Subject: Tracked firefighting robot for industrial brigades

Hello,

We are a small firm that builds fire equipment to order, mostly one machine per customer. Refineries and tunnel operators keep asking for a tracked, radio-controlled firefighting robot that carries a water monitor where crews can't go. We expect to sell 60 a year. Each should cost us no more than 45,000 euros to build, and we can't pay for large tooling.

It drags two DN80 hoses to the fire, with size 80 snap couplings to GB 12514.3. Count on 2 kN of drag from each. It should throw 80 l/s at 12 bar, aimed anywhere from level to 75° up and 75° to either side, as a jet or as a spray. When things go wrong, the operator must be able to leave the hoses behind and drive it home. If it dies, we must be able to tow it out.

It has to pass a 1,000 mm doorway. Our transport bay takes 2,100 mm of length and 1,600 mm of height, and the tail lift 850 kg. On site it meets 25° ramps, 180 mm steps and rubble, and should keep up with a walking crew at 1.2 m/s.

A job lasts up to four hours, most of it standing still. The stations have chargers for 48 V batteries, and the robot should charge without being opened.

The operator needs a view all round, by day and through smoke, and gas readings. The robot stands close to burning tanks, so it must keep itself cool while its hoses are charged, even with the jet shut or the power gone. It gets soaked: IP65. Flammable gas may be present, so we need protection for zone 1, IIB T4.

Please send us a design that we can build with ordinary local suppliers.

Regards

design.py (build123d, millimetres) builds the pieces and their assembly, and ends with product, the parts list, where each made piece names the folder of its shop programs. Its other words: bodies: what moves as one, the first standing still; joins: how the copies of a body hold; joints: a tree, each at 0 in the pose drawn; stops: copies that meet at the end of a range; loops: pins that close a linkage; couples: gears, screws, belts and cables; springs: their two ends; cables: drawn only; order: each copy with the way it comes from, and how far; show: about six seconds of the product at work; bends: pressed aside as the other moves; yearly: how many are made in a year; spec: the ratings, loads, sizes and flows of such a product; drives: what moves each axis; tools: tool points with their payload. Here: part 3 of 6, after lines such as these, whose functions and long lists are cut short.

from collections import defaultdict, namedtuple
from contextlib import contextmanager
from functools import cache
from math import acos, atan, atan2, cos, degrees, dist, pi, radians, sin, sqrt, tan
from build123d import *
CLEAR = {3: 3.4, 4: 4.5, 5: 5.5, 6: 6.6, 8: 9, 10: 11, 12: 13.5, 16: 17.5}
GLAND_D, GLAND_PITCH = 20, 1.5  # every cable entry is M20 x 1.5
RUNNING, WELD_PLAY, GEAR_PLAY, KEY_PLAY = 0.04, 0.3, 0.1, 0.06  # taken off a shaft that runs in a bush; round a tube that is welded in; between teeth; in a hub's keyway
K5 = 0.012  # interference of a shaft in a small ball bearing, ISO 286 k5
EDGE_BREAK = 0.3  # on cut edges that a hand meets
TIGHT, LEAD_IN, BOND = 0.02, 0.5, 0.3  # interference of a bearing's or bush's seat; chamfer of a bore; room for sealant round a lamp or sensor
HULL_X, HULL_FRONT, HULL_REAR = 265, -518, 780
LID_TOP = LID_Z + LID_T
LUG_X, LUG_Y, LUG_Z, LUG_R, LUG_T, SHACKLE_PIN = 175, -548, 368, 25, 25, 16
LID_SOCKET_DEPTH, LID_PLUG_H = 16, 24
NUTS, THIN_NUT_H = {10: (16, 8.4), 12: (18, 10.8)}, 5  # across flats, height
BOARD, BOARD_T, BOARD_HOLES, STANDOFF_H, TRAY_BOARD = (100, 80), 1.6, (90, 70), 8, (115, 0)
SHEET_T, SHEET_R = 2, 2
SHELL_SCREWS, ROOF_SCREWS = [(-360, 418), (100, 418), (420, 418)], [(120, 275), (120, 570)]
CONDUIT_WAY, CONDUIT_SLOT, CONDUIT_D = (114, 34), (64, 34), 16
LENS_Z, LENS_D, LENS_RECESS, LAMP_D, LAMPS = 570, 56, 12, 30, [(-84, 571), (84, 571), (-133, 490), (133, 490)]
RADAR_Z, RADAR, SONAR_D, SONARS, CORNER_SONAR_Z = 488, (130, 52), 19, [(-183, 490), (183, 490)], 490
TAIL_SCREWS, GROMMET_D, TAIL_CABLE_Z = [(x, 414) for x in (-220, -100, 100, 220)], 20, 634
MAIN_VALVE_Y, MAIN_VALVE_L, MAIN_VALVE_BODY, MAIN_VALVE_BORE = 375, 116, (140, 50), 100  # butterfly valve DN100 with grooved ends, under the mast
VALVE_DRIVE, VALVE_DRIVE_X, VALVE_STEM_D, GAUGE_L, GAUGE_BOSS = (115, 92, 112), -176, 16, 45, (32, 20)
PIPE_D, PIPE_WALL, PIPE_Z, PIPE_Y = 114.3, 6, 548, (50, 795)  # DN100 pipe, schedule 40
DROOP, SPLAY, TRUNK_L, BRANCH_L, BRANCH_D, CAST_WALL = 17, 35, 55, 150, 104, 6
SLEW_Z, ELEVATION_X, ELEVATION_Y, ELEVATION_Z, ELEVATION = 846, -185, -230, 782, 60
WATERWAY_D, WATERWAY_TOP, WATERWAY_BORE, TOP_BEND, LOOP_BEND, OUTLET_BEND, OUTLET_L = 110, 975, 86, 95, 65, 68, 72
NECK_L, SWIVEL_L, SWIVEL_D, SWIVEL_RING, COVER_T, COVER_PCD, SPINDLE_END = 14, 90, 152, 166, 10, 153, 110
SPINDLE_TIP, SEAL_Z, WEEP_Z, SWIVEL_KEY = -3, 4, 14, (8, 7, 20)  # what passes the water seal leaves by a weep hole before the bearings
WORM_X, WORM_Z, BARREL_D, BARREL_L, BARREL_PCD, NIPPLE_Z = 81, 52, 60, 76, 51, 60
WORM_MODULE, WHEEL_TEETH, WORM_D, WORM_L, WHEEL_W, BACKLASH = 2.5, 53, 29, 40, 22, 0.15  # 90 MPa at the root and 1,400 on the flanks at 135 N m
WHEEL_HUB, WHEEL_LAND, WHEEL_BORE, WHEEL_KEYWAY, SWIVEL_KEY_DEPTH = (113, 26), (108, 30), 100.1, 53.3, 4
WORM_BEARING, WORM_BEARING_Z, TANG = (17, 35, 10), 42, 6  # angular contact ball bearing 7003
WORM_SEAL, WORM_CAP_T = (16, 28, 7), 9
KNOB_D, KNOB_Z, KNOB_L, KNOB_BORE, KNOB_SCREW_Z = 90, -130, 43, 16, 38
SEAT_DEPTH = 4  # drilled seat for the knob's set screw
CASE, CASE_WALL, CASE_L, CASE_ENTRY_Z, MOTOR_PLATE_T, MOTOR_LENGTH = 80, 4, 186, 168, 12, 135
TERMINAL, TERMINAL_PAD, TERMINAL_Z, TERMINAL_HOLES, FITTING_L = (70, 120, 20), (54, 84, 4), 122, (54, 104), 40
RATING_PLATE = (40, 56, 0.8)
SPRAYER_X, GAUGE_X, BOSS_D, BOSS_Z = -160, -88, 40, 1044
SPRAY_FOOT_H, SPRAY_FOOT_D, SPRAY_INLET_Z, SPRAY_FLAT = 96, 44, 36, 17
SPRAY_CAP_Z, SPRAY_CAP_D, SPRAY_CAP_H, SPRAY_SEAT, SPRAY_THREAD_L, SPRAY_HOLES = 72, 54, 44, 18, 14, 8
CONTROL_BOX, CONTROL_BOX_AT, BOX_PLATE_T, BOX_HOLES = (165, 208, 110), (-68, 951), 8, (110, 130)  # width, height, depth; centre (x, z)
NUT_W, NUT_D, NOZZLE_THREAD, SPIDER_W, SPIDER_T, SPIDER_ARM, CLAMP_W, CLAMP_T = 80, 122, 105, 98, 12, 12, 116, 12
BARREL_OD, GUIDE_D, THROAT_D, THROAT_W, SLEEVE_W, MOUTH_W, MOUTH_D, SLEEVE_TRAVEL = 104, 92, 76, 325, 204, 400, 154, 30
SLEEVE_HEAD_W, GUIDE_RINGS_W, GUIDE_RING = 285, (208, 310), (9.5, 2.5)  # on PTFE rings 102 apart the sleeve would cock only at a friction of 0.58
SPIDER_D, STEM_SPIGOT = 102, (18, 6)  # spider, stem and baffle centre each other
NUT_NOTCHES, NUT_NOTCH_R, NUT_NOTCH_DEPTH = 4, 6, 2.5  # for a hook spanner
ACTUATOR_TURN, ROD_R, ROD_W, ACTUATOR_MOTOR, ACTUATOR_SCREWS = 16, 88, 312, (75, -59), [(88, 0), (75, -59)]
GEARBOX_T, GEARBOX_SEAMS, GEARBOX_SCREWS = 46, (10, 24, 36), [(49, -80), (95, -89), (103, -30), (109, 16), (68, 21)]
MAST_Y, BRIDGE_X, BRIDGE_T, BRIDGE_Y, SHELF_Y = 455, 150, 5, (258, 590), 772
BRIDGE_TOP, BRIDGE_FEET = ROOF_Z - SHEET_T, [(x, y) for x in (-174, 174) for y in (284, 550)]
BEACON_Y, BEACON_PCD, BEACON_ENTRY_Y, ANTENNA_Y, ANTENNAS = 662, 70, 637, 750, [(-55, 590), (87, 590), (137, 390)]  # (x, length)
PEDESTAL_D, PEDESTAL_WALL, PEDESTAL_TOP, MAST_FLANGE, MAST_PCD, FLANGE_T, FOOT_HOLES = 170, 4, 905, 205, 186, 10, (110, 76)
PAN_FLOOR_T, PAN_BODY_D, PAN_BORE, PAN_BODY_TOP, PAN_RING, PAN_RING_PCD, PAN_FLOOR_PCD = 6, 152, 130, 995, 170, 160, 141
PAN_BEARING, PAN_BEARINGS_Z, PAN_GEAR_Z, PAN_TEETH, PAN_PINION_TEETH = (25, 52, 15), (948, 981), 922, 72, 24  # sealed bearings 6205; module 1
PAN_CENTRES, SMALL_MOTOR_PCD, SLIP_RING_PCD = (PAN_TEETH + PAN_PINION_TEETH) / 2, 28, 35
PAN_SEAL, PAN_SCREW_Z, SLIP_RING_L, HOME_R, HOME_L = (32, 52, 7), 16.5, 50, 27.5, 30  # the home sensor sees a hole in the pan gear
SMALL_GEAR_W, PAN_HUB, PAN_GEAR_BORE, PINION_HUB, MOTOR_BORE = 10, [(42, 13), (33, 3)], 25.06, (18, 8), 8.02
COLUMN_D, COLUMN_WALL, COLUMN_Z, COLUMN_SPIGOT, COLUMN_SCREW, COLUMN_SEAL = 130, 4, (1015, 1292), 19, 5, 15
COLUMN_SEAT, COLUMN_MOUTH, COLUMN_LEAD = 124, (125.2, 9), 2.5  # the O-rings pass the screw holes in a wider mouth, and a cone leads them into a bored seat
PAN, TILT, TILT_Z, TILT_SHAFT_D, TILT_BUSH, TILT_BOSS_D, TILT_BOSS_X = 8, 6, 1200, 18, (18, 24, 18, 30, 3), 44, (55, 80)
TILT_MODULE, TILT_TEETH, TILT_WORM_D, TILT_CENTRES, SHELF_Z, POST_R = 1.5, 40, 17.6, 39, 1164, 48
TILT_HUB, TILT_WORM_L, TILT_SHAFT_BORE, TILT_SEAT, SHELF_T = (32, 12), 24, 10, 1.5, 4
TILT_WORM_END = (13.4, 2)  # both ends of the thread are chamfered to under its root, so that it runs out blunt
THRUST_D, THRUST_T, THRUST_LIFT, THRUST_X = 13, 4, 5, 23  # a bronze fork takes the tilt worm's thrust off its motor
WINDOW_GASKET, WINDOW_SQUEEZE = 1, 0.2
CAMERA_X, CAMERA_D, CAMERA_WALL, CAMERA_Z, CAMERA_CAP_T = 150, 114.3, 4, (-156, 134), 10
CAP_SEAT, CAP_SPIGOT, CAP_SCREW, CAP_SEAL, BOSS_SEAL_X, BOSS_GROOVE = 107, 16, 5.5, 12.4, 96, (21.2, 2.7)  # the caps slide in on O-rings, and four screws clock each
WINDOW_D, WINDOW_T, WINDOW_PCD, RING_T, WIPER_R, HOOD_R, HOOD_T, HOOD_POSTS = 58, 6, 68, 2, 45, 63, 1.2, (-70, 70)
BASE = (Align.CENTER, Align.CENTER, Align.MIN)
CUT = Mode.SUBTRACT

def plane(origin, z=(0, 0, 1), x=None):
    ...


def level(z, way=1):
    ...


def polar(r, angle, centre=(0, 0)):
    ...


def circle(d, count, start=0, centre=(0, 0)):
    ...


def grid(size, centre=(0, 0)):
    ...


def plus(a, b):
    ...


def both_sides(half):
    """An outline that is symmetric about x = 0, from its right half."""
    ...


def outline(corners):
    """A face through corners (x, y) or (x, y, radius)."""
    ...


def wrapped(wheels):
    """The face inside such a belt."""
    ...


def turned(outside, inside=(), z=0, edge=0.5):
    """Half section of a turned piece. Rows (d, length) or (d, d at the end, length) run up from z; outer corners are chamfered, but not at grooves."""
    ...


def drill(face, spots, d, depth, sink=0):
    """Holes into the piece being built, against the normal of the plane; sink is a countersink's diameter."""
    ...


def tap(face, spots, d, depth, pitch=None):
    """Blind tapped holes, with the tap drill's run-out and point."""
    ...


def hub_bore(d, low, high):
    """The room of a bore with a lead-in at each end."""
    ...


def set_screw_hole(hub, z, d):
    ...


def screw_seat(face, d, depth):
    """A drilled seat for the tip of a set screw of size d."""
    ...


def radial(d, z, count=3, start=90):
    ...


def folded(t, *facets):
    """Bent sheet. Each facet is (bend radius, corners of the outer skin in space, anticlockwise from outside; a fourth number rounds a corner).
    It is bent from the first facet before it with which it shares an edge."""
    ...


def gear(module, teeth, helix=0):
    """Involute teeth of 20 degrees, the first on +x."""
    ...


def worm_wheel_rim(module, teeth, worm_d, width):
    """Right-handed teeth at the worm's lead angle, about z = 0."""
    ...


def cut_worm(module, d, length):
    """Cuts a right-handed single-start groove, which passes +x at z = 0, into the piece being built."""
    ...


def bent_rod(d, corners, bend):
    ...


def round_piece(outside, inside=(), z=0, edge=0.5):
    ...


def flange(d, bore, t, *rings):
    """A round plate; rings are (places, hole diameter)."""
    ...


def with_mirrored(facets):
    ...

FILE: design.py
def make_worm_wheel():
    """Hobbed straight across, it meets the worm at points; so both are hardened, and run in MoS2 grease at 0.08 m/s."""
    land, length = WHEEL_LAND  # as long as the room between the bearings' inner rings
    with BuildPart() as wheel:
        add(worm_wheel_rim(WORM_MODULE, WHEEL_TEETH, WORM_D, WHEEL_W))
        Cylinder(WHEEL_HUB[0] / 2, WHEEL_HUB[1])
        Cylinder(land / 2, length)
        add(hub_bore(WHEEL_BORE, -length / 2, length / 2), mode=CUT)
        Box(WHEEL_KEYWAY, SWIVEL_KEY[0] + KEY_PLAY, length, align=(Align.MIN, Align.CENTER, Align.CENTER), mode=CUT)
    return wheel.part


TANG_Z = (BARREL_L - 17, BARREL_L - 1)
KNOB_SEAT = plane((KNOB_BORE / 2 - 0.02, 0, KNOB_Z + KNOB_SCREW_Z), (1, 0, 0))


def worm_blank(stock=0):
    d, _, width = WORM_BEARING
    collar, journal, seat = (22, WORM_BEARING_Z - WORM_L / 2), (d + K5 + 2 * stock, width), WORM_BEARING_Z + width
    return round_piece([(KNOB_BORE - 0.04, -KNOB_Z - 13 - seat), journal, collar, (WORM_D + 2 * WORM_MODULE, WORM_L), collar, journal, (KNOB_BORE - 0.04, TANG_Z[1] - seat)], z=KNOB_Z + 13, edge=0.3)


def make_worm():
    with BuildPart() as worm:
        add(worm_blank())
        cut_worm(WORM_MODULE, WORM_D, WORM_L)
        with BuildSketch(Plane.YZ):
            with Locations((0, TANG_Z[1])):
                SlotOverall(2 * (TANG_Z[1] - TANG_Z[0]), TANG + 0.2, rotation=90)  # takes the motor shaft's tang
        extrude(amount=KNOB_BORE, both=True, mode=CUT)
        screw_seat(KNOB_SEAT, 5, SEAT_DEPTH)
    return worm.part


def make_worm_spacer():
    length = BARREL_L - WORM_BEARING_Z - WORM_BEARING[2]
    return round_piece([(WORM_BEARING[1] - 0.1, length)], [(29, length)])


def make_worm_cap():
    _, seat, width = WORM_SEAL
    with BuildPart() as cap:
        revolve(turned([(BARREL_D, WORM_CAP_T)], [(seat, width), (KNOB_BORE + 3, WORM_CAP_T - width)]), Axis.Z)
        drill(level(WORM_CAP_T), circle(BARREL_PCD, 4, 45), CLEAR[4], WORM_CAP_T)
    return cap.part


def make_knob():
    with BuildPart() as knob:
        revolve(turned([(KNOB_D - 12, KNOB_D - 4, 2), (KNOB_D - 4, KNOB_D, 5), (KNOB_D, 12), (KNOB_D, KNOB_D - 8, 6), (KNOB_D - 8, 40, 8), (40, KNOB_L - 33)],
                       [(62, 42, 9), (0, 3), (KNOB_BORE, KNOB_L - 12)]), Axis.Z)
        drill(plane((20, 0, KNOB_SCREW_Z), (1, 0, 0)), [(0, 0)], 5, 20)
    return knob.part


def make_motor_plate():
    size = CASE - 2 * CASE_WALL - 0.6
    with BuildPart() as plate:
        with BuildSketch():
            RectangleRounded(size, size, 6)
            Circle(12.7, mode=CUT)
        extrude(amount=MOTOR_PLATE_T)
        drill(level(MOTOR_PLATE_T), circle(BARREL_PCD, 4, 45), CLEAR[4], MOTOR_PLATE_T)
        drill(level(0, -1), circle(35, 4), CLEAR[4], MOTOR_PLATE_T, sink=9)
        for way in (1, -1):
            tap(plane((0, way * size / 2, MOTOR_PLATE_T / 2), (0, way, 0)), [(0, 0)], 5, 8)
    return plate.part


CASE_SIDE = plane((-CASE / 2, 0, TERMINAL_Z), (-1, 0, 0))


def motor_case(way):
    """way: the side of its cable entry."""
    with BuildPart() as case:
        with BuildSketch():
            RectangleRounded(CASE, CASE, 2 * CASE_WALL)
            RectangleRounded(CASE - 2 * CASE_WALL, CASE - 2 * CASE_WALL, CASE_WALL, mode=CUT)
        extrude(amount=CASE_L)
        drill(plane((0, CASE / 2, MOTOR_PLATE_T / 2), (0, 1, 0)), [(0, 0)], CLEAR[5], CASE)
        drill(plane((0, way * CASE / 2, CASE_ENTRY_Z), (0, way, 0)), [(0, 0)], GLAND_D, CASE_WALL)
        drill(CASE_SIDE, grid(TERMINAL_HOLES), 4, CASE_WALL)
        drill(CASE_SIDE, [(0, 0)], 22, CASE_WALL)
    return case.part


def make_motor_case():
    return motor_case(1)


def make_elevation_case():
    """Its plain side runs round the riser, 8 off."""
    return motor_case(-1)


def make_rating_plate():
    with BuildPart() as plate:
        with BuildSketch():
            RectangleRounded(*RATING_PLATE[:2], 2)
        extrude(amount=RATING_PLATE[2])
    return plate.part


def make_motor_case_end():
    with BuildPart() as end:
        with BuildSketch():
            RectangleRounded(CASE, CASE, 2 * CASE_WALL)
        extrude(amount=CASE_WALL + 1)
    return end.part


def make_terminal_cover():
    (w, l, h), (*pad, step) = TERMINAL, TERMINAL_PAD
    with BuildPart() as cover:
        with BuildSketch():
            RectangleRounded(w, l, 8)
        extrude(amount=h - step)
        with BuildSketch(level(h - step)):
            RectangleRounded(*pad, 6)  # pad for the rating plate
        extrude(amount=step)
        with BuildSketch():
            RectangleRounded(*pad, 8)
        extrude(amount=h - 2 * step, mode=CUT)
        drill(level(h - step), grid(TERMINAL_HOLES), CLEAR[4], h)
    return cover.part


def make_gear_motor(d, length, pilot, pcd, screw):
    """A planetary gear motor with its encoder; the face lies at z = 0, the shaft points to +z."""
    with BuildPart() as motor:
        revolve(turned([(d - 4, 18), (d - 1, length - 62), (d, 44), (pilot, 2)], [(0, length - 14), (12.2, 6), (8.1, 10)], -length), Axis.Z)
        drill(level(0), circle(pcd, 4), screw, 10)
    return motor.part


def make_motor_shaft(tang=False):
    with BuildPart() as shaft:
        revolve(turned([(12, 5.8), (8, 34.1)], z=-13.9), Axis.Z)
        with Locations([(0, s * (TANG / 2 + 2), 12.5) for s in (-1, 1)] if tang else [(5.5, 0, 9)]):
            Box(*((10, 4, 20) if tang else (4, 10, 20)), align=BASE, mode=CUT)
    return shaft.part


WATERWAY_X = ELEVATION_X - NECK_L
LOOP_RUN = Vector(0, ELEVATION_Y, ELEVATION_Z - WATERWAY_TOP)


def top_elbow_line(past=0):
    return [(0, SLEW_Z + NECK_L - WATERWAY_TOP - past), (0, 0), (WATERWAY_X - past, 0)]


def loop_line(past=0):
    half = LOOP_RUN.length / 2
    return [(-half, -past), (-half, LOOP_BEND + 2), (half, LOOP_BEND + 2), (half, -past)]


def outlet_line(past=0):
    return [(ELEVATION_X + SPINDLE_END - past, 0), (0, 0), (0, OUTLET_L + past)]


def top_elbow_body():
    with BuildPart() as body:
        add(bent_rod(WATERWAY_D, top_elbow_line(), TOP_BEND))
        with Locations([plane((x, 0, 0), (0, 1, 0)) for x in (SPRAYER_X, GAUGE_X)]):
            Cylinder(BOSS_D / 2, BOSS_Z - WATERWAY_TOP, align=BASE)
        fillet(body.edges().filter_by(GeomType.BSPLINE), 3)  # the feet of the bosses
    return body.part


def make_top_elbow():
    with BuildPart() as elbow:
        add(top_elbow_body())
        add(bent_rod(WATERWAY_D - 2 * CAST_WALL, top_elbow_line(1), TOP_BEND), mode=CUT)
        drill(plane((0, BOSS_Z - WATERWAY_TOP, 0), (0, 1, 0)), [(SPRAYER_X, 0), (GAUGE_X, 0)], GLAND_D, 35)
    return elbow.part


def cast_bend(line, bend):
    with BuildPart() as pipe:
        add(bent_rod(WATERWAY_D, line(), bend))
        add(bent_rod(WATERWAY_D - 2 * CAST_WALL, line(1), bend), mode=CUT)
    return pipe.part


def make_waterway_loop():
    return cast_bend(loop_line, LOOP_BEND)


def make_outlet_elbow():
    return cast_bend(outlet_line, OUTLET_BEND)


def make_box_plate():
    with BuildPart() as plate:
        with BuildSketch():
            RectangleRounded(BOX_HOLES[0] + 36, BOX_HOLES[1] + 36, 18)
        extrude(amount=BOX_PLATE_T)
        drill(level(BOX_PLATE_T), grid(BOX_HOLES), 6, BOX_PLATE_T)
    return plate.part


BOX_WALL = 8

BOX_LID_SCREWS = grid((CONTROL_BOX[0] - 14, CONTROL_BOX[1] - 14))
BOX_GLANDS = [(-1, -76, 44), (-1, -76, 84), (1, -76, 64), (1, 20, 64)]  # side, height from the middle, depth: slew, nozzle, elevation, supply


def make_control_box():
    w, h, depth = CONTROL_BOX
    with BuildPart() as box:
        with BuildSketch():
            RectangleRounded(w, h, 6)
        extrude(amount=depth)
        with BuildSketch(level(BOX_WALL)):
            RectangleRounded(w - 2 * BOX_WALL, h - 2 * BOX_WALL, 20)
        extrude(amount=depth, mode=CUT)
        drill(level(BOX_WALL), grid(BOX_HOLES), CLEAR[6], BOX_WALL)
        drill(level(BOX_WALL), grid(BOARD_HOLES), 3, 7)
        drill(level(depth), BOX_LID_SCREWS, 6, 16)
        for side, y, z in BOX_GLANDS:
            drill(plane((side * w / 2, y, z), (side, 0, 0)), [(0, 0)], GLAND_D, BOX_WALL + 6)
    return box.part


def make_control_box_lid():
    with BuildPart() as lid:
        with BuildSketch():
            RectangleRounded(*CONTROL_BOX[:2], 6)
        extrude(amount=BOX_WALL)
        drill(level(BOX_WALL), BOX_LID_SCREWS, CLEAR[6], BOX_WALL)
    return lid.part


SPRAY_INLET = plane((SPRAY_FLAT, 0, SPRAY_INLET_Z), (1, 0, 0))


def spray_foot_blank():
    neck, floor = SPRAY_INLET_Z - SPRAY_FOOT_D / 2, SPRAY_INLET_Z - 10
    return round_piece([(GLAND_D, 11), (GLAND_D - 2.5, 3), (30, neck), (SPRAY_FOOT_D, SPRAY_FOOT_D), (28, SPRAY_FOOT_H - neck - SPRAY_FOOT_D)],
                       [(0, 14 + floor), (12, SPRAY_FOOT_H - floor - SPRAY_THREAD_L - 5), (GLAND_D + 0.4, 5), (GLAND_D, SPRAY_THREAD_L)], -14)


def make_spray_foot():
    """Its solid stud plugs the elbow's boss; the water comes by hose, into its side."""
    with BuildPart() as foot:
        add(spray_foot_blank())
        split(bisect_by=SPRAY_INLET, keep=Keep.BOTTOM)
        tap(SPRAY_INLET, [(0, 0)], GLAND_D, 10.5, GLAND_PITCH)
    return foot.part


def make_spray_head():
    """Its jets strike the cone inside the cap."""
    neck, top = 22, SPRAY_CAP_H - SPRAY_SEAT
    with BuildPart() as head:
        revolve(turned([(GLAND_D, 11), (GLAND_D - 2.5, 3), (38, 16), (32, SPRAY_CAP_Z - 32), (32, 28, 2), (28, 14), (neck, SPRAY_SEAT), (13, top - SPRAY_THREAD_L), (16, SPRAY_THREAD_L)],
                       [(12, SPRAY_CAP_Z + 26), (0, SPRAY_CAP_H - 12)], -14, edge=1), Axis.Z)
        for face in radial(neck, SPRAY_CAP_Z + 8, SPRAY_HOLES):
            drill(face, [(0, 0)], 2.5, 8)
    return head.part


def make_spray_cap():
    """The cone spreads the jets into a bell of 1 l/s that falls at 45 degrees: 500 out at the roof, 700 at the tracks."""
    mouth, throat = SPRAY_CAP_D - 4, 26
    cone = (mouth - throat) / 2
    return round_piece([(SPRAY_CAP_D, SPRAY_CAP_H)], [(mouth, throat, cone), (throat, SPRAY_SEAT - cone), (16.4, SPRAY_CAP_H - SPRAY_SEAT - SPRAY_THREAD_L), (16, SPRAY_THREAD_L)], SPRAY_CAP_Z)


def make_nozzle_adapter():
    return round_piece([(WATERWAY_D, NUT_W - OUTLET_L), (NOZZLE_THREAD - 3, 4), (NOZZLE_THREAD, SPIDER_W - NUT_W - 4)],
                       [(WATERWAY_D - 2 * CAST_WALL, WATERWAY_BORE, 8), (WATERWAY_BORE, SPIDER_W - OUTLET_L - 8)], OUTLET_L, edge=1)


SLEEVE_SEAL_W, NUT_THREAD_W, GUIDE_GROOVE = GUIDE_RINGS_W[1] - 7, (NUT_W + 4, SPIDER_W + 2), GUIDE_D + 0.1 - 2 * GUIDE_RING[1]


def nozzle_blank():
    start, seat, guide = NUT_W + 0.5, SPIDER_W + SPIDER_T, SLEEVE_W - SLEEVE_TRAVEL
    (rear, front), groove = GUIDE_RINGS_W, (GUIDE_GROOVE, GUIDE_RING[0] + 0.2)
    return round_piece([(NUT_D, CLAMP_W - start), (BARREL_OD, 32), (BARREL_OD - 4, guide - CLAMP_W - 32), (GUIDE_D - 0.4, rear - guide), groove, (GUIDE_D - 0.4, SLEEVE_SEAL_W - 2 - rear - groove[1]),
                        (GUIDE_D - 4.8, 4), (GUIDE_D - 0.4, front - SLEEVE_SEAL_W - 2), groove, (GUIDE_D - 0.4, THROAT_W - front - groove[1])],
                       [(NOZZLE_THREAD + 1.8, NUT_THREAD_W[0] - start), (NOZZLE_THREAD, NUT_THREAD_W[1] - NUT_THREAD_W[0]), (NOZZLE_THREAD + 0.4, 4), (SPIDER_D, seat - NUT_THREAD_W[1] - 4),
                        (WATERWAY_BORE, guide - seat - 40), (WATERWAY_BORE, THROAT_D, 40), (THROAT_D, THROAT_W - guide - 6), (THROAT_D, THROAT_D + 10, 6)], start, edge=0.5)


def make_nozzle_body():
    with BuildPart() as body:
        add(nozzle_blank())
        drill(level(CLAMP_W), circle(NUT_D + 2 * (NUT_NOTCH_R - NUT_NOTCH_DEPTH), NUT_NOTCHES), 2 * NUT_NOTCH_R, CLAMP_W - NUT_W)
    return body.part


def make_guide_ring():
    with BuildPart() as ring:
        add(flange(GUIDE_GROOVE + 2 * GUIDE_RING[1], GUIDE_GROOVE, GUIDE_RING[0]))
        Box(GUIDE_D, 3, GUIDE_RING[0], align=(Align.MIN, Align.CENTER, Align.MIN), mode=CUT)
    return ring.part


def spider_blank():
    return round_piece([(SPIDER_D - 0.08, SPIDER_T)], [(CLEAR[12], SPIDER_T - STEM_SPIGOT[1]), STEM_SPIGOT])


def spider_windows():
    with BuildSketch() as windows:
        Circle(WATERWAY_BORE / 2)
        Circle(15, mode=CUT)
        with PolarLocations(30, 3):
            Rectangle(60, SPIDER_ARM, mode=CUT)
        fillet(windows.vertices(), 4.5)
    return windows.sketch


def make_spider():
    with BuildPart() as spider:
        add(spider_blank())
        extrude(spider_windows(), SPIDER_T, mode=CUT)
    return spider.part


STEM_D, STEM_W, BAFFLE_W = 25, SPIDER_W + SPIDER_T, THROAT_W - 27  # the baffle leaves 1,880 mm2 at the throat: 80 l/s at 1.2 MPa


def make_baffle_stem():
    spigot = (STEM_SPIGOT[0] - 0.06, STEM_SPIGOT[1] - 0.5)
    with BuildPart() as stem:
        revolve(turned([spigot, (STEM_D, BAFFLE_W - STEM_W), spigot], z=STEM_W - spigot[1]), Axis.Z)
        tap(level(STEM_W - spigot[1], -1), [(0, 0)], 12, 28)
        tap(level(BAFFLE_W + spigot[1]), [(0, 0)], 12, 28)
    return stem.part


def make_baffle():
    rows = [(STEM_D, 2), (STEM_D, 68, 28), (68, 5), (68, 42, 6), (42, MOUTH_W - BAFFLE_W - 38), (42, 34, 5)]
    return round_piece(rows, [STEM_SPIGOT, (CLEAR[12], sum(row[-1] for row in rows) - STEM_SPIGOT[1])], BAFFLE_W)


def make_pattern_sleeve():
    """Drawn right back, its bore still reaches the throat and covers both guide rings; forward, it gathers the water into a jet."""
    bell, ribs, bore_end = MOUTH_D - 8, 4, THROAT_W + SLEEVE_TRAVEL
    first_rib = MOUTH_W - 5 * ribs
    with BuildPart() as sleeve:
        revolve(turned([(BARREL_OD, 12), (BARREL_OD - 4, SLEEVE_HEAD_W - SLEEVE_W - 12), (WATERWAY_D + 2, 50), (WATERWAY_D + 2, bell, 12),
                        (bell, first_rib - SLEEVE_HEAD_W - 62), *[(MOUTH_D - 3, 2), (MOUTH_D, 3)] * ribs],
                       [(GUIDE_D + 0.2, bore_end - SLEEVE_W), (GUIDE_D + 0.2, bell - 14, 10), (bell - 14, bell - 10, MOUTH_W - bore_end - 10)], SLEEVE_W, edge=0.8), Axis.Z)
        corners = [(BARREL_OD, SLEEVE_W + 12), (WATERWAY_D + 2, SLEEVE_HEAD_W), (MOUTH_D - 3, first_rib), (bell - 10, MOUTH_W),
                   *[(MOUTH_D, first_rib + 5 * k + w) for k in range(ribs) for w in (2, 5)]]
        chamfer(sleeve.edges().filter_by(GeomType.CIRCLE).filter_by(lambda e: (round(2 * e.radius, 1), round(e.arc_center.Z, 1)) in corners), EDGE_BREAK)
        drill(plane((WATERWAY_D / 2 + 1, 0, ROD_W - 18), (1, 0, 0)), [(0, 0)], 8, 12)
        for angle in range(65, 360, 90):
            drill(plane((*polar(bell / 2, angle), MOUTH_W - 30), (*polar(1, angle), 0), (0, 0, 1)), [(0, 0)], 7, 10)  # drains
    return sleeve.part


CLAMP_SCREW = plane((-BARREL_OD / 2 - 13, 14, CLAMP_T / 2), (0, 1, 0))


def make_actuator_clamp():
    r = BARREL_OD / 2
    with BuildPart() as clamp:
        with BuildSketch():
            add(wrapped([(0, 0, r + 9), (*ACTUATOR_MOTOR, 26), (ROD_R, 0, 22)]))
            with Locations((-r - 11, 0)):
                RectangleRounded(22, 28, 2)
                Rectangle(30, 3, mode=CUT)
            Circle(r + 0.1, mode=CUT)
        extrude(amount=CLAMP_T)
        drill(level(CLAMP_T), ACTUATOR_SCREWS, CLEAR[6], CLAMP_T)
        drill(CLAMP_SCREW, [(0, 0)], CLEAR[6], 14)
        drill(CLAMP_SCREW, [(0, 0)], 6, 28)
    return clamp.part


ACTUATOR_W = CLAMP_W + CLAMP_T
ACTUATOR_ENTRY = plane((*polar(40, 20, ACTUATOR_MOTOR), ACTUATOR_W + 152), (*polar(1, 20), 0))


def make_actuator():
    gearbox = outline([(ROD_R - 26, 28, 6), (ROD_R + 28, 22, 6), (ACTUATOR_MOTOR[0] + 26, ACTUATOR_MOTOR[1] - 38, 6), (ACTUATOR_MOTOR[0] - 34, ACTUATOR_MOTOR[1] - 26, 6), (ROD_R - 29, -20, 6)])
    top = ACTUATOR_W + GEARBOX_T
    with BuildPart() as case:
        with BuildSketch(level(ACTUATOR_W)):
            add(gearbox)
        extrude(amount=GEARBOX_T)
        with BuildSketch(*[level(ACTUATOR_W + w) for w in GEARBOX_SEAMS]):
            add(gearbox)
            add(Face(gearbox.outer_wire().offset_2d(-1.5)), mode=CUT)
        extrude(amount=1.5, mode=CUT)
        with BuildSketch(level(top)):
            with Locations(GEARBOX_SCREWS):
                Circle(3.5)
                RegularPolygon(1.5, 6, major_radius=False, mode=CUT)
        extrude(amount=4)
        add(round_piece([(52, 8), *[(58, 3), (52, 3)] * 14, (58, 30), (46, 8)], z=top, edge=0).moved(Pos(*ACTUATOR_MOTOR)))  # finned motor
        with Locations((ROD_R, 0, top)):
            Cylinder(20, 16, align=BASE)
            Cylinder(17, ROD_W - ACTUATOR_W - 110, align=BASE)
        drill(level(ROD_W), [(ROD_R, 0)], 20.1, 120 + SLEEVE_TRAVEL)
        with Locations(ACTUATOR_ENTRY):
            Cylinder(14, 30, align=(Align.CENTER, Align.CENTER, Align.MAX))
        drill(ACTUATOR_ENTRY, [(0, 0)], GLAND_D, 10)
        drill(level(ACTUATOR_W, -1), [(x, -y) for x, y in ACTUATOR_SCREWS], 6, 16)
    return case.part


def make_actuator_rod():
    with BuildPart() as rod:
        with Locations((ROD_R, 0, ROD_W - 120)):
            Cylinder(10, 120, align=BASE)
        with Locations(plane((ROD_R + 10, 0, ROD_W - 18), (-1, 0, 0))):
            Cylinder(8, ROD_R + 9 - WATERWAY_D / 2, align=BASE)
            Cylinder(4.1, ROD_R, align=BASE, mode=CUT)
    return rod.part


# ---------------------------------------------------------------- camera mast
MAST_ENTRIES, MAST_DRAIN, MAST_BOARD = [(20, 58), (-20, 58)], (0, -63), (0, -8)


def make_mast_bridge():
    x, (front, rear), foot = BRIDGE_X, BRIDGE_Y, LID_TOP + BRIDGE_T
    top = [(p, y, BRIDGE_TOP, *r) for p, y, *r in both_sides([(x, front), (x, rear), (x + 8, rear + 60), (x + 8, SHELF_Y, 20)])]
    leg = [(x, rear, BRIDGE_TOP), (x, front, BRIDGE_TOP), (x, front, foot), (x, rear - 10, foot)]
    toe = [(x, rear - 10, foot), (x, front, foot), (x + 38, front, foot, 6), (x + 38, rear - 10, foot, 6)]
    with BuildPart() as bridge:
        add(folded(BRIDGE_T, (0, top), *with_mirrored([(BRIDGE_T, leg), (BRIDGE_T, toe)])))
        with BuildSketch(plane((0, MAIN_VALVE_Y, LID_TOP), (-1, 0, 0))):
            RectangleRounded(VALVE_DRIVE[2] + 12, 2 * (PIPE_Z - LID_TOP) + VALVE_DRIVE[1] + 12, 10)  # one leg straddles the main valve's actuator
        extrude(amount=HULL_X, mode=CUT)
        face = level(BRIDGE_TOP)
        drill(level(foot), BRIDGE_FEET, CLEAR[8], BRIDGE_T)
        drill(face, grid(FOOT_HOLES, (0, MAST_Y)), CLEAR[8], BRIDGE_T)
        drill(face, [(s * p, y) for s in (-1, 1) for p, y in ROOF_SCREWS], 5, BRIDGE_T)
        drill(face, circle(BEACON_PCD, 2, 0, (0, BEACON_Y)), CLEAR[6], BRIDGE_T)
        drill(face, [plus(p, (0, MAST_Y)) for p in (*MAST_ENTRIES, MAST_DRAIN)], 34, BRIDGE_T)
        drill(face, [(0, BEACON_ENTRY_Y)], 18, BRIDGE_T)
        drill(face, [(p, ANTENNA_Y) for p, _ in ANTENNAS], 16, BRIDGE_T)  # N-type bulkhead thread
    return bridge.part


def make_pedestal():
    return flange(PEDESTAL_D, PEDESTAL_D - 2 * PEDESTAL_WALL, PEDESTAL_TOP - FLANGE_T - BRIDGE_TOP)


def make_pedestal_foot():
    return flange(PEDESTAL_D - 2 * PEDESTAL_WALL - 0.3, 0, FLANGE_T, (grid(FOOT_HOLES), 8), (grid(BOARD_HOLES, MAST_BOARD), 3), ([*MAST_ENTRIES, MAST_DRAIN], GLAND_D))


def make_pedestal_flange():
    return flange(MAST_FLANGE, PEDESTAL_D - 12, FLANGE_T, (circle(MAST_PCD, 6), 8))


def make_pan_floor():
    motor = (PAN_CENTRES, 0)
    return flange(MAST_FLANGE, 18, PAN_FLOOR_T, (circle(MAST_PCD, 6), CLEAR[8]), (circle(PAN_FLOOR_PCD, 6, 30), CLEAR[5]), ([motor], 20.3),
                  (circle(SMALL_MOTOR_PCD, 4, 45, motor), CLEAR[3]), (circle(SLIP_RING_PCD, 3, 60), 4), ([(-HOME_R, 0)], 5))


PAN_BODY_Z = PEDESTAL_TOP + PAN_FLOOR_T


def make_pan_body():
    height = PAN_BODY_TOP - PAN_BODY_Z
    with BuildPart() as body:
        revolve(turned([(PAN_BODY_D, height - 10), (PAN_RING, 10)], [(PAN_BORE, height)], PAN_BODY_Z), Axis.Z)
        tap(level(PAN_BODY_Z, -1), circle(PAN_FLOOR_PCD, 6, 30), 5, 12)
        drill(level(PAN_BODY_TOP), circle(PAN_RING_PCD, 6), 4, 10)
    return body.part


def make_pan_carrier():
    (low, high), (_, d, width) = PAN_BEARINGS_Z, PAN_BEARING
    with BuildPart() as carrier:
        revolve(turned([(70, PAN_BODY_TOP - 5 - low), (PAN_BORE - 0.1, 5), (PAN_RING, 10)], [(d - TIGHT, width), (46, high - low - width), (d - TIGHT, PAN_BODY_TOP + 10 - high)], low), Axis.Z)
        drill(level(PAN_BODY_TOP + 10), circle(PAN_RING_PCD, 6), CLEAR[4], 10)
    return carrier.part


COLUMN_BORE, COLUMN_FLOOR = COLUMN_D - 2 * COLUMN_WALL, COLUMN_Z[0] + COLUMN_SPIGOT
COLUMN_SCREWS_Z = (COLUMN_Z[0] + COLUMN_SCREW, COLUMN_Z[1] - COLUMN_SCREW)
SPIGOT_D = COLUMN_MOUTH[0] - 0.2
SPIGOT_ROWS = [(SPIGOT_D, COLUMN_MOUTH[1]), (COLUMN_SEAT - 0.1, COLUMN_SEAL - 1.4 - COLUMN_MOUTH[1]), (COLUMN_SEAT - 3.2, 2.8), (COLUMN_SEAT - 0.1, COLUMN_SPIGOT - COLUMN_SEAL - 1.4)]  # the O-ring lies behind the screws
POSTS = circle(2 * POST_R, 3, 30)


def make_pan_spindle():
    d, _, width = PAN_BEARING
    shoulder, start = PAN_BEARINGS_Z[1] + width, PAN_GEAR_Z - 4.5
    with BuildPart() as spindle:
        revolve(turned([(d - 0.1, 3.2), (23.9, 1.3), (d + K5, shoulder - PAN_GEAR_Z), (PAN_SEAL[0], 11), (COLUMN_D, COLUMN_Z[0] - shoulder - 11), *SPIGOT_ROWS], [(14, COLUMN_FLOOR - start)], start), Axis.Z)
        for face in radial(SPIGOT_D, COLUMN_SCREWS_Z[0]):
            tap(face, [(0, 0)], 4, 8)
        tap(level(COLUMN_FLOOR), POSTS, 5, 10)
    return spindle.part


def make_pan_gear():
    height = PAN_BEARINGS_Z[0] - PAN_GEAR_Z
    with BuildPart() as wheel:
        extrude(gear(1, PAN_TEETH), SMALL_GEAR_W)
        revolve(turned(PAN_HUB, z=SMALL_GEAR_W, edge=0), Axis.Z)
        add(hub_bore(PAN_GEAR_BORE, 0, height), mode=CUT)
        set_screw_hole(PAN_HUB[0][0], PAN_SCREW_Z, 6)
        drill(level(SMALL_GEAR_W), [(-HOME_R, 0)], 7, SMALL_GEAR_W)
    return wheel.part


def make_pan_pinion():
    with BuildPart() as pinion:
        extrude(gear(1, PAN_PINION_TEETH), SMALL_GEAR_W)
        Cylinder(PINION_HUB[0] / 2, PINION_HUB[1], align=(Align.CENTER, Align.CENTER, Align.MAX))
        add(hub_bore(MOTOR_BORE, -PINION_HUB[1], SMALL_GEAR_W), mode=CUT)
        set_screw_hole(PINION_HUB[0], -4, 4)
    return pinion.part


def make_slip_ring():
    with BuildPart() as case:
        revolve(turned([(22, SLIP_RING_L - 3), (44, 3)], [(0, SLIP_RING_L - 12), (14.2, 12)], -SLIP_RING_L), Axis.Z)
        drill(level(0), circle(SLIP_RING_PCD, 3, 60), CLEAR[4], 3)
    return case.part


def make_slip_ring_rotor():
    return round_piece([(13.95, 36)], z=-11)


def make_column():
    length, depth, mouth = COLUMN_Z[1] - COLUMN_Z[0], COLUMN_SPIGOT + 1, COLUMN_MOUTH[0]
    seat = (COLUMN_SEAT, depth - COLUMN_MOUTH[1] - COLUMN_LEAD)
    with BuildPart() as column:
        revolve(turned([(COLUMN_D, length)], [COLUMN_MOUTH, (mouth, COLUMN_SEAT, COLUMN_LEAD), seat, (COLUMN_BORE, length - 2 * depth), seat, (COLUMN_SEAT, mouth, COLUMN_LEAD), COLUMN_MOUTH],
                       COLUMN_Z[0], edge=0), Axis.Z)
        chamfer(column.edges().filter_by(GeomType.CIRCLE).filter_by(lambda e: abs(2 * e.radius - mouth) < 0.01 and round(e.arc_center.Z) in COLUMN_Z), LEAD_IN)
        drill(plane((COLUMN_D / 2, 0, TILT_Z), (1, 0, 0)), [(0, 0)], TILT_BOSS_D + WELD_PLAY, COLUMN_D)
        for z in COLUMN_SCREWS_Z:
            for face in radial(COLUMN_D, z):
                drill(face, [(0, 0)], CLEAR[4], 2 * COLUMN_WALL)
    return column.part


def make_column_cap():
    with BuildPart() as cap:
        revolve(turned([*SPIGOT_ROWS[::-1], (COLUMN_D + 2, 7), (COLUMN_D + 2, COLUMN_D - 6, 3)], [(92, COLUMN_SPIGOT), (0, 10)], COLUMN_Z[1] - COLUMN_SPIGOT), Axis.Z)
        for face in radial(SPIGOT_D, COLUMN_SCREWS_Z[1]):
            tap(face, [(0, 0)], 4, 8)
    return cap.part


def make_tilt_boss(stock=0):
    """stock stays in the bush's seat until both bosses are welded in, and bored in line."""
    length = TILT_BOSS_X[1] - TILT_BOSS_X[0]
    bore, lead = TILT_BUSH[1] - TIGHT - 2 * stock, 0.3 + stock
    return round_piece([(TILT_BOSS_D, length)], [(TILT_SHAFT_D + 0.6, 5), (bore, length - 5 - lead), (bore, bore + 2 * lead, lead)], TILT_BOSS_X[0], edge=0.3)  # an O-ring lies behind the bush


THRUST_SCREWS = [(s * THRUST_X, TILT_CENTRES) for s in (-1, 1)]


def make_tilt_shelf():
    motor = (0, TILT_CENTRES)
    return flange(COLUMN_BORE - 4, 0, SHELF_T, (POSTS, CLEAR[5]), ([motor], 20.3), (circle(SMALL_MOTOR_PCD, 4, 45, motor), CLEAR[3]), (THRUST_SCREWS, 3), ([(-26, -8), (26, -8)], 22))


def make_thrust_fork():
    with BuildPart() as fork:
        with BuildSketch():
            add(outline(both_sides([(THRUST_X + 6, TILT_CENTRES - 10, 2), (THRUST_X + 6, TILT_CENTRES + 6, 2), (14, TILT_CENTRES + 15, 4)])))
            with Locations((0, TILT_CENTRES - 10)):
                SlotCenterToCenter(20, THRUST_D + 0.3, rotation=90, mode=CUT)
        extrude(amount=THRUST_T)
        drill(level(THRUST_T), THRUST_SCREWS, CLEAR[3], THRUST_T)
    return fork.part


CAMERA_BOSS_X = (TILT_BOSS_X[1] + TILT_BUSH[4] + 0.2, CAMERA_X - CAMERA_D / 2 + 9)
TILT_ENTRY_X, TILT_SCREW_X, CAMERA_SCREW_X = 30, 11, CAMERA_BOSS_X[0] + 4.5
TILT_SEATS = [radial(TILT_SHAFT_D - RUNNING, z, 1, angle)[0] for z, angle in ((TILT_SCREW_X, 180), (CAMERA_SCREW_X, -TILT), (-CAMERA_SCREW_X, -TILT))]


def make_tilt_shaft():
    length = 2 * CAMERA_BOSS_X[1]
    with BuildPart() as shaft:
        revolve(turned([(TILT_SHAFT_D - RUNNING, length)], [(TILT_SHAFT_BORE, length)], -length / 2), Axis.Z)
        drill(plane((TILT_SHAFT_D / 2, 0, 0), (1, 0, 0)), [(0, s * TILT_ENTRY_X) for s in (-1, 1)], 9.8, TILT_SHAFT_D / 2)
        for face in TILT_SEATS:
            screw_seat(face, 5, TILT_SEAT)
    return shaft.part


def make_tilt_wheel():
    with BuildPart() as wheel:
        add(worm_wheel_rim(TILT_MODULE, TILT_TEETH, TILT_WORM_D, SMALL_GEAR_W))
        revolve(turned([TILT_HUB], z=SMALL_GEAR_W / 2, edge=0), Axis.Z)
        add(hub_bore(TILT_SHAFT_D, -SMALL_GEAR_W / 2, SMALL_GEAR_W / 2 + TILT_HUB[1]), mode=CUT)
        set_screw_hole(TILT_HUB[0], TILT_SCREW_X, 5)
    return wheel.part


TILT_WORM_OD, THRUST_Z, TILT_WORM_SCREW_Z = TILT_WORM_D + 2 * TILT_MODULE, SHELF_Z + SHELF_T + THRUST_LIFT, -19.5


def tilt_worm_blank():
    start, (end_d, end_l) = THRUST_Z - TILT_Z - 3, TILT_WORM_END
    rows = [(TILT_WORM_OD, 2.9), (THRUST_D, THRUST_T + 0.2), (TILT_WORM_OD, -TILT_WORM_L / 2 - start - THRUST_T - 7.1), (12.5, 4),
            (end_d, TILT_WORM_OD, end_l), (TILT_WORM_OD, TILT_WORM_L - 2 * end_l), (TILT_WORM_OD, end_d, end_l)]
    return round_piece(rows, [(MOTOR_BORE, TILT_WORM_L / 2 - start)], start, edge=0.3)


def make_tilt_worm():
    with BuildPart() as worm:
        add(tilt_worm_blank())
        cut_worm(TILT_MODULE, TILT_WORM_D, TILT_WORM_L)
        set_screw_hole(TILT_WORM_OD, TILT_WORM_SCREW_Z, 4)
    return worm.part


def camera_boss_blank():
    length = CAMERA_BOSS_X[1] - CAMERA_BOSS_X[0]
    return round_piece([(TILT_BOSS_D, length)], [(TILT_SHAFT_D, length)], CAMERA_BOSS_X[0], edge=0.3)


def make_camera_boss():
    """An O-ring in its bore seals it on the tilt shaft, beyond the set screw."""
    with BuildPart() as boss:
        add(camera_boss_blank())
        drill(level(BOSS_SEAL_X + BOSS_GROOVE[1] / 2), [(0, 0)], *BOSS_GROOVE)
        set_screw_hole(TILT_BOSS_D, CAMERA_SCREW_X, 5)
    return boss.part


def cap_screws(d, z):
    return radial(d, z, 4, 45)


TUBE_SCREWS = cap_screws(CAMERA_D, CAMERA_Z[0] + CAP_SCREW) + cap_screws(CAMERA_D, CAMERA_Z[1] - CAP_SCREW)


def make_camera_tube():
    """z points forward; the boss is on +x. Both ends are bored for the caps."""
    length, seat = CAMERA_Z[1] - CAMERA_Z[0], (CAP_SEAT, CAP_SPIGOT + 1)
    with BuildPart() as tube:
        revolve(turned([(CAMERA_D, length)], [(CAP_SEAT + 1, CAP_SEAT, 1), seat, (CAMERA_D - 2 * CAMERA_WALL, length - 2 * CAP_SPIGOT - 4), seat, (CAP_SEAT, CAP_SEAT + 1, 1)], CAMERA_Z[0], edge=0), Axis.Z)
        drill(plane((CAMERA_D / 2, 0, 0), (1, 0, 0)), [(0, 0)], TILT_BOSS_D + WELD_PLAY, CAMERA_D / 2)
        for face in TUBE_SCREWS:
            drill(face, [(0, 0)], CLEAR[4], 2 * CAMERA_WALL)
    return tube.part


CAP_ROWS = [(CAP_SEAT - 0.1, CAP_SPIGOT - CAP_SEAL - 1.4), (CAP_SEAT - 3.2, 2.8), (CAP_SEAT - 0.1, CAP_SEAL - 1.4), (CAMERA_D, CAMERA_CAP_T)]
WINDOW_SEAT = CAMERA_CAP_T - WINDOW_T - WINDOW_GASKET + WINDOW_SQUEEZE


def make_window_cap():
    with BuildPart() as cap:
        revolve(turned(CAP_ROWS, [(WINDOW_D - 10, CAP_SPIGOT + WINDOW_SEAT), (WINDOW_D, CAMERA_CAP_T - WINDOW_SEAT)], -CAP_SPIGOT), Axis.Z)
        for face in cap_screws(CAP_SEAT - 0.1, -CAP_SCREW):
            tap(face, [(0, 0)], 4, 8)
        tap(level(CAMERA_CAP_T), circle(WINDOW_PCD, 6, 30), 3, 7)
        drill(level(CAMERA_CAP_T), [(WIPER_R, 0)], 10.1, CAP_SPIGOT + CAMERA_CAP_T)  # for the wiper or the temperature probe
    return cap.part


def make_rear_cap():
    with BuildPart() as cap:
        revolve(turned(CAP_ROWS, z=-CAP_SPIGOT), Axis.Z)
        for face in cap_screws(CAP_SEAT - 0.1, -CAP_SCREW):
            tap(face, [(0, 0)], 4, 8)
        tap(level(-CAP_SPIGOT, -1), [(-14, 0), (14, 0)], 4, 8)
    return cap.part


def make_window_gasket():
    return flange(WINDOW_D - 0.6, WINDOW_D - 8, WINDOW_GASKET)


def make_glass_window():
    """Stepped, so that the wiper runs over glass and ring on one level."""
    return round_piece([(WINDOW_D - 0.2, WINDOW_T), (WINDOW_D - 6.4, RING_T)], edge=0)


def make_window_ring():
    with BuildPart() as ring:
        add(flange(WINDOW_PCD + 10, WINDOW_D - 6, RING_T))
        drill(level(RING_T), circle(WINDOW_PCD, 6, 30), CLEAR[3], RING_T, sink=6.8)
    return ring.part


def make_window_guard():
    with BuildPart() as guard:
        add(make_window_ring())
        for angle in (0, 90):
            with BuildSketch(Plane.XY.rotated((0, 0, angle))):
                with GridLocations(20, 0, 2, 1):
                    Rectangle(3, WINDOW_D - 6)
            extrude(amount=RING_T)
    return guard.part


SLED_Y, SLED_Z, MODULE_SCREWS = -30, CAMERA_Z[0] + CAP_SPIGOT, [(0, 30), (0, 80)]


def make_camera_sled():
    y, end = SLED_Y - 2, MODULE_SCREWS[1][1] + 15
    with BuildPart() as sled:
        add(folded(2, (0, [(-22, y, SLED_Z), (22, y, SLED_Z), (22, y, end, 4), (-22, y, end, 4)]), (2, [(22, y, SLED_Z), (-22, y, SLED_Z), (-22, 10, SLED_Z, 4), (22, 10, SLED_Z, 4)])))
        drill(level(SLED_Z + 2), [(-14, 0), (14, 0)], CLEAR[4], 2)
        drill(plane((0, y, 0), (0, -1, 0)), MODULE_SCREWS, CLEAR[4], 2)
    return sled.part


def make_camera_module(length):
    with BuildPart() as module:
        with Locations((0, 0, 92 - length)):
            Box(50, -2 * SLED_Y, length, align=BASE)
        with Locations((0, 0, 92)):
            Cylinder(22, 22, align=BASE)
        drill(plane((0, SLED_Y, 0), (0, -1, 0)), MODULE_SCREWS, 4, 8)
    return module.part


HOOD_Z, HOOD_HALF, VISOR = (CAMERA_Z[0] + 10, CAMERA_Z[1] + 12), 82, 36


def make_camera_hood():
    mid = HOOD_R + HOOD_T / 2
    with BuildPart() as hood:
        with BuildSketch(level(HOOD_Z[0])):
            with BuildLine():
                Polyline(*[polar(r, 90 - HOOD_HALF) for r in (HOOD_R, HOOD_R + HOOD_T)])
                Polyline(*[polar(r, 90 + HOOD_HALF) for r in (HOOD_R, HOOD_R + HOOD_T)])
                for r in (HOOD_R, HOOD_R + HOOD_T):
                    CenterArc((0, 0), r, 90 - HOOD_HALF, 2 * HOOD_HALF)
            make_face()
        extrude(amount=HOOD_Z[1] + VISOR - HOOD_Z[0])
        for s in (-1, 1):  # the visor's edges, square to the sheet
            rays = [(90 + s * HOOD_HALF * (1.05 - k / 10), HOOD_Z[1] + VISOR * visor_rise(1.05 - k / 10)) for k in range(10)]
            add(Solid.make_loft([Wire.make_polygon([(*polar(r, a), h) for r, h in ((mid - 4, z), (mid + 4, z), (mid + 4, HOOD_Z[1] + 2 * VISOR), (mid - 4, HOOD_Z[1] + 2 * VISOR))]) for a, z in rays]), mode=CUT)
            drill(plane((*polar(20, 90 - s * 75, (s * HOOD_R, 0)), 0), (*polar(1, 90 - s * 75), 0), (0, 0, 1)), [(0, 0)], TILT_BOSS_D + 4, 40)  # notch for the boss
        drill(plane((0, HOOD_R + HOOD_T, 0), (0, 1, 0), (-1, 0, 0)), [(0, z) for z in HOOD_POSTS], CLEAR[4], 3)
    return hood.part


def visor_rise(f):
    return 1.04 - 1.04 * f * f


def make_hood_post():
    height = HOOD_R - CAMERA_D / 2 - 0.3
    return round_piece([(12, height)], [(4, height)], edge=0)


def make_wiper_drive():
    return round_piece([(10, 44)], [(0, 34), (3.1, 10)], CAMERA_CAP_T - 44)


def make_wiper_arm():
    with BuildPart() as arm:
        revolve(turned([(3, 15), (9, 6)], z=CAMERA_CAP_T - 9.5), Axis.Z)
        with Locations((0, 0, CAMERA_CAP_T + 6.5)):
            Box(72, 5, 3, align=(Align.MAX, Align.CENTER, Align.MIN))
    return arm.part


def make_wiper_blade():
    with BuildPart() as blade:
        with Locations((-20, 0, CAMERA_CAP_T + 6.5)):
            Box(50, 2, 6.5 - RING_T + 0.2, align=(Align.MAX, Align.CENTER, Align.MAX))  # pressed 0.2 onto the glass
    return blade.part


def make_beacon():
    with BuildPart() as base:
        revolve(turned([(116, 6), (108, 40), (116, 4), (140, 54)], edge=2), Axis.Z)
        with Locations((0, 0, 54)):
            with PolarLocations(72, 20):
                Cylinder(5, 46, align=BASE, mode=CUT)
        drill(level(0, -1), circle(BEACON_PCD, 2), 6, 14)
    return base.part


def make_beacon_dome():
    with BuildPart() as dome:
        Cylinder(46, 100, align=BASE)
        fillet(dome.edges().group_by(Axis.Z)[-1], 30)
    return dome.part


def make_beacon_cage():
    with BuildPart() as cage:
        for angle in (0, 60, 120):
            add(bent_rod(4 + angle / 600, [(-57, 0), (-57, 122), (57, 122), (57, 0)], 32).moved(Rot(0, 0, angle + 20) * Rot(90, 0, 0)))
        with Locations((0, 0, 40), (0, 0, 84)):
            Torus(57, 1.7)
        with Locations((0, 0, 122)):
            Cylinder(10, 6)
    return cage.part


def make_antenna(length):
    return round_piece([(16, 10), (24, 70), (26, 40), (22, length - 128), (24, 18)], z=-10, edge=1)


# ---------------------------------------------------------------- standard parts
def hexagon(across, height, z=0, mode=Mode.ADD):
    extrude(level(z) * outline(circle(across / cos(radians(30)), 6)), height, mode=mode)


def screw(rows, d, length, key=0, top=0):
    with BuildPart() as piece:
        revolve(turned([(d - 0.2 * d, d, 0.1 * d), (d, length - 0.1 * d), *rows], z=-length, edge=0), Axis.Z)
        if key:
            hexagon(key, -0.4 * d, top, CUT)
    return piece.part


def make_cap_screw(d, length):  # ISO 4762
    head, key = {3: (5.5, 2.5), 4: (7, 3), 5: (8.5, 4), 6: (10, 5), 8: (13, 6), 10: (16, 8), 12: (18, 10), 16: (24, 14)}[d]
    return screw([(head, 0.9 * d), (head, 0.9 * head, 0.1 * d)], d, length, key, d)


def make_button_screw(d, length):  # ISO 7380
    head, high, key = {4: (7.6, 2.2, 2.5), 5: (9.5, 2.75, 3)}[d]
    return screw([(head, 0.15 * high), (head, 0.8 * head, 0.45 * high), (0.8 * head, 0.42 * head, 0.4 * high)], d, length, key, high)


def make_countersunk_screw(d, length):  # ISO 10642
    with BuildPart() as piece:
        revolve(turned([(0.8 * d, d, 0.1 * d), (d, length - 0.72 * d), (d, 2.24 * d, 0.62 * d)], z=-length, edge=0), Axis.Z)
        hexagon({3: 2, 4: 2.5, 6: 4}[d], -0.4 * d, mode=CUT)
    return piece.part


def make_set_screw(d, length):  # ISO 4026
    return screw([], d, length, d / 2)


def make_hex_bolt(d, length):  # ISO 4017
    with BuildPart() as bolt:
        add(screw([], d, length))
        hexagon(*{6: (10, 4), 10: (16, 6.4), 12: (18, 7.5)}[d])
    return bolt.part


def make_nut(d, thin=False):  # ISO 4032, ISO 4035
    across, height = NUTS[d][0], THIN_NUT_H if thin else NUTS[d][1]
    with BuildPart() as nut:
        hexagon(across, height)
        drill(level(height), [(0, 0)], d, height)
    return nut.part


def make_standoff(d, across, height, stud):
    with BuildPart() as post:
        hexagon(across, height)
        Cylinder(d / 2, stud, align=(Align.CENTER, Align.CENTER, Align.MAX))
        drill(level(height), [(0, 0)], d, 2 * d)
    return post.part


def make_inner_ring(size):
    d, outside, width = size
    return flange(d + 0.32 * (outside - d), d, width)


def make_outer_ring(size):
    d, outside, width = size
    return round_piece([(outside, width)], [(d + 0.32 * (outside - d) + 0.6, width)], edge=0.3)


def make_bush(size):
    d, outside, length, rim, t = size
    return round_piece([(outside, length - t), (rim, t)], [(d, length)], t - length, edge=0.3)


def make_circlip(groove, outside, t):  # DIN 471
    with BuildPart() as clip:
        add(flange(outside, groove, t))
        Box(outside, groove / 8, t, align=(Align.MIN, Align.CENTER, Align.MIN), mode=CUT)
    return clip.part


def make_o_ring(bore, cord):
    with BuildPart() as ring:
        Torus((bore + cord) / 2, cord / 2)
    return ring.part


def make_lip_seal(size):  # DIN 3760
    d, outside, width = size
    return round_piece([(outside, width)], [(d, width)])


def make_key(size):  # DIN 6885 A
    with BuildPart() as key:
        with BuildSketch():
            SlotOverall(size[2], size[0])
        extrude(amount=size[1])
    return key.part


def make_gland(bore=14):
    with BuildPart() as gland:
        revolve(turned([(GLAND_D, 8), (22, 14), (22, 17, 8)], z=-8, edge=0), Axis.Z)
        hexagon(24, 5)
        hexagon(24, 8, 8)
        drill(level(22), [(0, 0)], bore, 30)
    return gland.part

def make_lid_socket():
    with BuildPart() as socket:
        revolve(turned([(16, LID_SOCKET_DEPTH - 8), (GLAND_D, 8), (16, 14)], z=-LID_SOCKET_DEPTH), Axis.Z)
        hexagon(24, 5)
    return socket.part


def make_lid_plug():
    return round_piece([(22, 13), (22, 14, LID_PLUG_H - 19)], [(16, 8), (0, LID_PLUG_H - 14)], 6)


def hex_fitting(d, stud, across, rows):
    """A plug, drain or sensor that is screwed in by its hexagon."""
    with BuildPart() as fitting:
        revolve(turned([(d, stud), *rows], z=-stud), Axis.Z)
        hexagon(across, 6)
    return fitting.part


def make_conduit_fitting(bore=14):
    with BuildPart() as fitting:
        revolve(turned([(GLAND_D, 8), (26, FITTING_L)], z=-8), Axis.Z)
        hexagon(27, 8)
        hexagon(28, 18, FITTING_L - 24)
        drill(level(FITTING_L), [(0, 0)], bore, FITTING_L + 8)
    return fitting.part


def make_grommet(d=GROMMET_D, t=SHEET_T, lip=2.5):
    return round_piece([(d + 2 * lip, 2), (d, t), (d + 2 * lip, 2)], [(d - 5, t + 4)], -t - 2)


def make_conduit_grommet():
    with BuildPart() as grommet:
        for z, t, more in ((-SHEET_T - 2, 2, 5), (-SHEET_T, SHEET_T, 0), (0, 2, 5)):
            with BuildSketch(level(z)):
                SlotOverall(*[size + more for size in CONDUIT_SLOT], rotation=90)
                SlotOverall(*[size - 5 for size in CONDUIT_SLOT], rotation=90, mode=CUT)
            extrude(amount=t)
    return grommet.part


def make_screw_plug():
    with BuildPart() as plug:
        revolve(turned([(GLAND_D, 12), (27, 4)], z=-12), Axis.Z)
        hexagon(10, -7, 4, CUT)
    return plug.part


def make_grease_nipple():
    with BuildPart() as nipple:
        revolve(turned([(6, 5), (5, 6), (6.5, 3), (6.5, 4, 2)], z=-5, edge=0), Axis.Z)
        hexagon(7, 3)
    return nipple.part


def make_shackle():
    """A bow shackle; z is the pin's axis and the bow hangs toward -y."""
    leg, r, wire = LUG_T / 2 + 7, 30, 6
    drop = 16 + sqrt(r * r - leg * leg)
    with BuildPart() as bow:
        with BuildLine(Plane.ZY) as path:
            ThreePointArc((-leg + 2, -14.6), (0, -drop - r), (leg - 2, -14.6))
        with BuildSketch(Plane(path.wire() @ 0, z_dir=path.wire() % 0)):
            Circle(wire)
        sweep()
        with Locations((0, 0, -leg), (0, 0, leg)):
            Cylinder(19, 13)
        Cylinder(LUG_R + 1, LUG_T + 1, mode=CUT)
        drill(level(leg + 7), [(0, 0)], SHACKLE_PIN + 0.3, leg + 7)
        drill(level(0), [(0, 0)], SHACKLE_PIN, leg + 7)
    return bow.part


def make_shackle_pin():
    leg = LUG_T / 2 + 13.5
    with BuildPart() as pin:
        revolve(turned([(SHACKLE_PIN, 2 * leg), (24, 4)], z=-leg), Axis.Z)
        with Locations((0, 0, leg + 4)):
            Box(7, 18, 16, align=BASE)
        drill(plane((3.5, 0, leg + 13), (1, 0, 0)), [(0, 0)], 6, 7)
    return pin.part


def make_bezel_unit(d, rim, depth, recess):
    """A lamp, camera or range sensor that goes into a panel from the front."""
    return round_piece([(d, depth), (rim, 2), (rim, rim - 3, 2)], [(0, depth + 4 - recess), (d - 5, d - 1, recess)] if recess else (), -depth, edge=0)


def make_driving_lens():
    return round_piece([(LENS_D - 5.2, 2), (24, 3)], [(0, 3), (12, 16, 2)], 4 - LENS_RECESS, edge=0)


def make_radar():
    with BuildPart() as radar:
        with BuildSketch():
            RectangleRounded(*RADAR, 4)
        extrude(amount=-34)
        with BuildSketch():
            RectangleRounded(RADAR[0] + 28, RADAR[1] + 20, 6)
        extrude(amount=3)
        with BuildSketch(level(3)):
            RectangleRounded(RADAR[0] - 5, RADAR[1] - 5, 4)
        extrude(amount=-9, mode=CUT)
    return radar.part


def make_stop_button():
    return round_piece([(21, 34), (22, 13), (29.5, 11), (18, 9), (40, 10), (40, 32, 6), (32, 16, 3)], z=-47, edge=0)


def make_charging_socket():
    return round_piece([(21, 17), (22, 13), (29.5, 3), (27, 12)], z=-30)


def make_key_switch():
    with BuildPart() as switch:
        revolve(turned([(21, 34), (22, 13), (29.5, 11), (24, 6)], z=-47), Axis.Z)
        with Locations((0, 0, 17)):
            Box(6, 30, 18, align=BASE, rotation=(0, 0, 35))
    return switch.part


# ---------------------------------------------------------------- where each copy lies, what it moves with, and when it is put in
places, bodies, joins, joints, order = defaultdict(list), defaultdict(list, hull=[]), [], [], []
loops, couples, springs, stops, bends, drives = [], [], [], [], [], []
steps = [order]
X, Y, Z = Vector(1, 0, 0), Vector(0, 1, 0), Vector(0, 0, 1)


def frame(*where):
    return plane(*where).location


def point(at, *local):
    return [round(v, 3) for v in (at * Pos(*local)).position]


def axis(at, local=Z):
    return [round(v, 6) for v in (at * Pos(local)).position - at.position]


def lay(piece, at, body="hull"):
    places[piece].append(at)
    bodies[body].append(f"{piece}-{len(places[piece])}")
    return bodies[body][-1]


def step(copies, way, travel=150, **more):
    steps[-1].append({"put": copies, **({"from": list(way), "travel": travel} if way else {}), **more})


def put(piece, at, body="hull", way=1, travel=150, fixed=(), how="weld", **more):
    """Lays a copy and puts it in: along its own z (way 1 or -1) or from a direction; fixed are the copies that it is joined to."""
    copy = lay(piece, at, body)
    step([copy], None if "path" in more else axis(at, Z * way) if way in (1, -1) else list(way), travel, **more)
    joins.extend([copy, other, how] for other in fixed)
    return copy


def fasten(piece, at, spots=((0, 0),), body="hull", travel=60):
    copies = [lay(piece, at * Pos(*p), body) for p in spots]
    step(copies, axis(at), travel)
    return copies


def fasten_sideways(piece, at, spots, body, travel):
    """Screws on a circle, each brought in from the side until it stands over its hole."""
    for p in spots:
        put(piece, at * Pos(*p), body, path=[axis(at, Z * travel), axis(at, Vector(*p) / 2)])


@contextmanager
def group(name, way=None, travel=300, **more):
    steps.append([])
    yield
    order.append({"group": name, "steps": steps.pop()})
    step(["@" + name], way and list(way), travel, **more)


def joint(name, kind, on, at, direction, span=None, **more):
    joints.append({"name": name, "type": kind, "on": on, "moves": name, "at": list(at), "axis": list(direction), **({"range": list(span)} if span else {}), **more})


def bearing(name, at, way, shaft, housing, travel=100):
    """shaft and housing are (copy, body); the shaft is None where it is pressed in later. Shoulders, clips and covers locate the rings."""
    rings = [lay(f"{name} {ring}", at, body) for ring, (_, body) in (("inner ring", shaft), ("outer ring", housing))]
    joins.extend([ring, seat, "press"] for ring, (seat, _) in zip(rings, (shaft, housing)) if seat)
    step(rings, axis(at, Z * way), travel)
    return rings


def unit(parts, way, travel=150):
    """The fixed and the moving part of a bought unit, each (piece, place, body)."""
    copies = [lay(*part) for part in parts]
    step(copies, way, travel)
    return copies


def up(z):
    return Pos(0, 0, z)


FLIP = Rot(180, 0, 0)
SIDES = {"left": 1, "right": -1}
ORIGIN = Location()
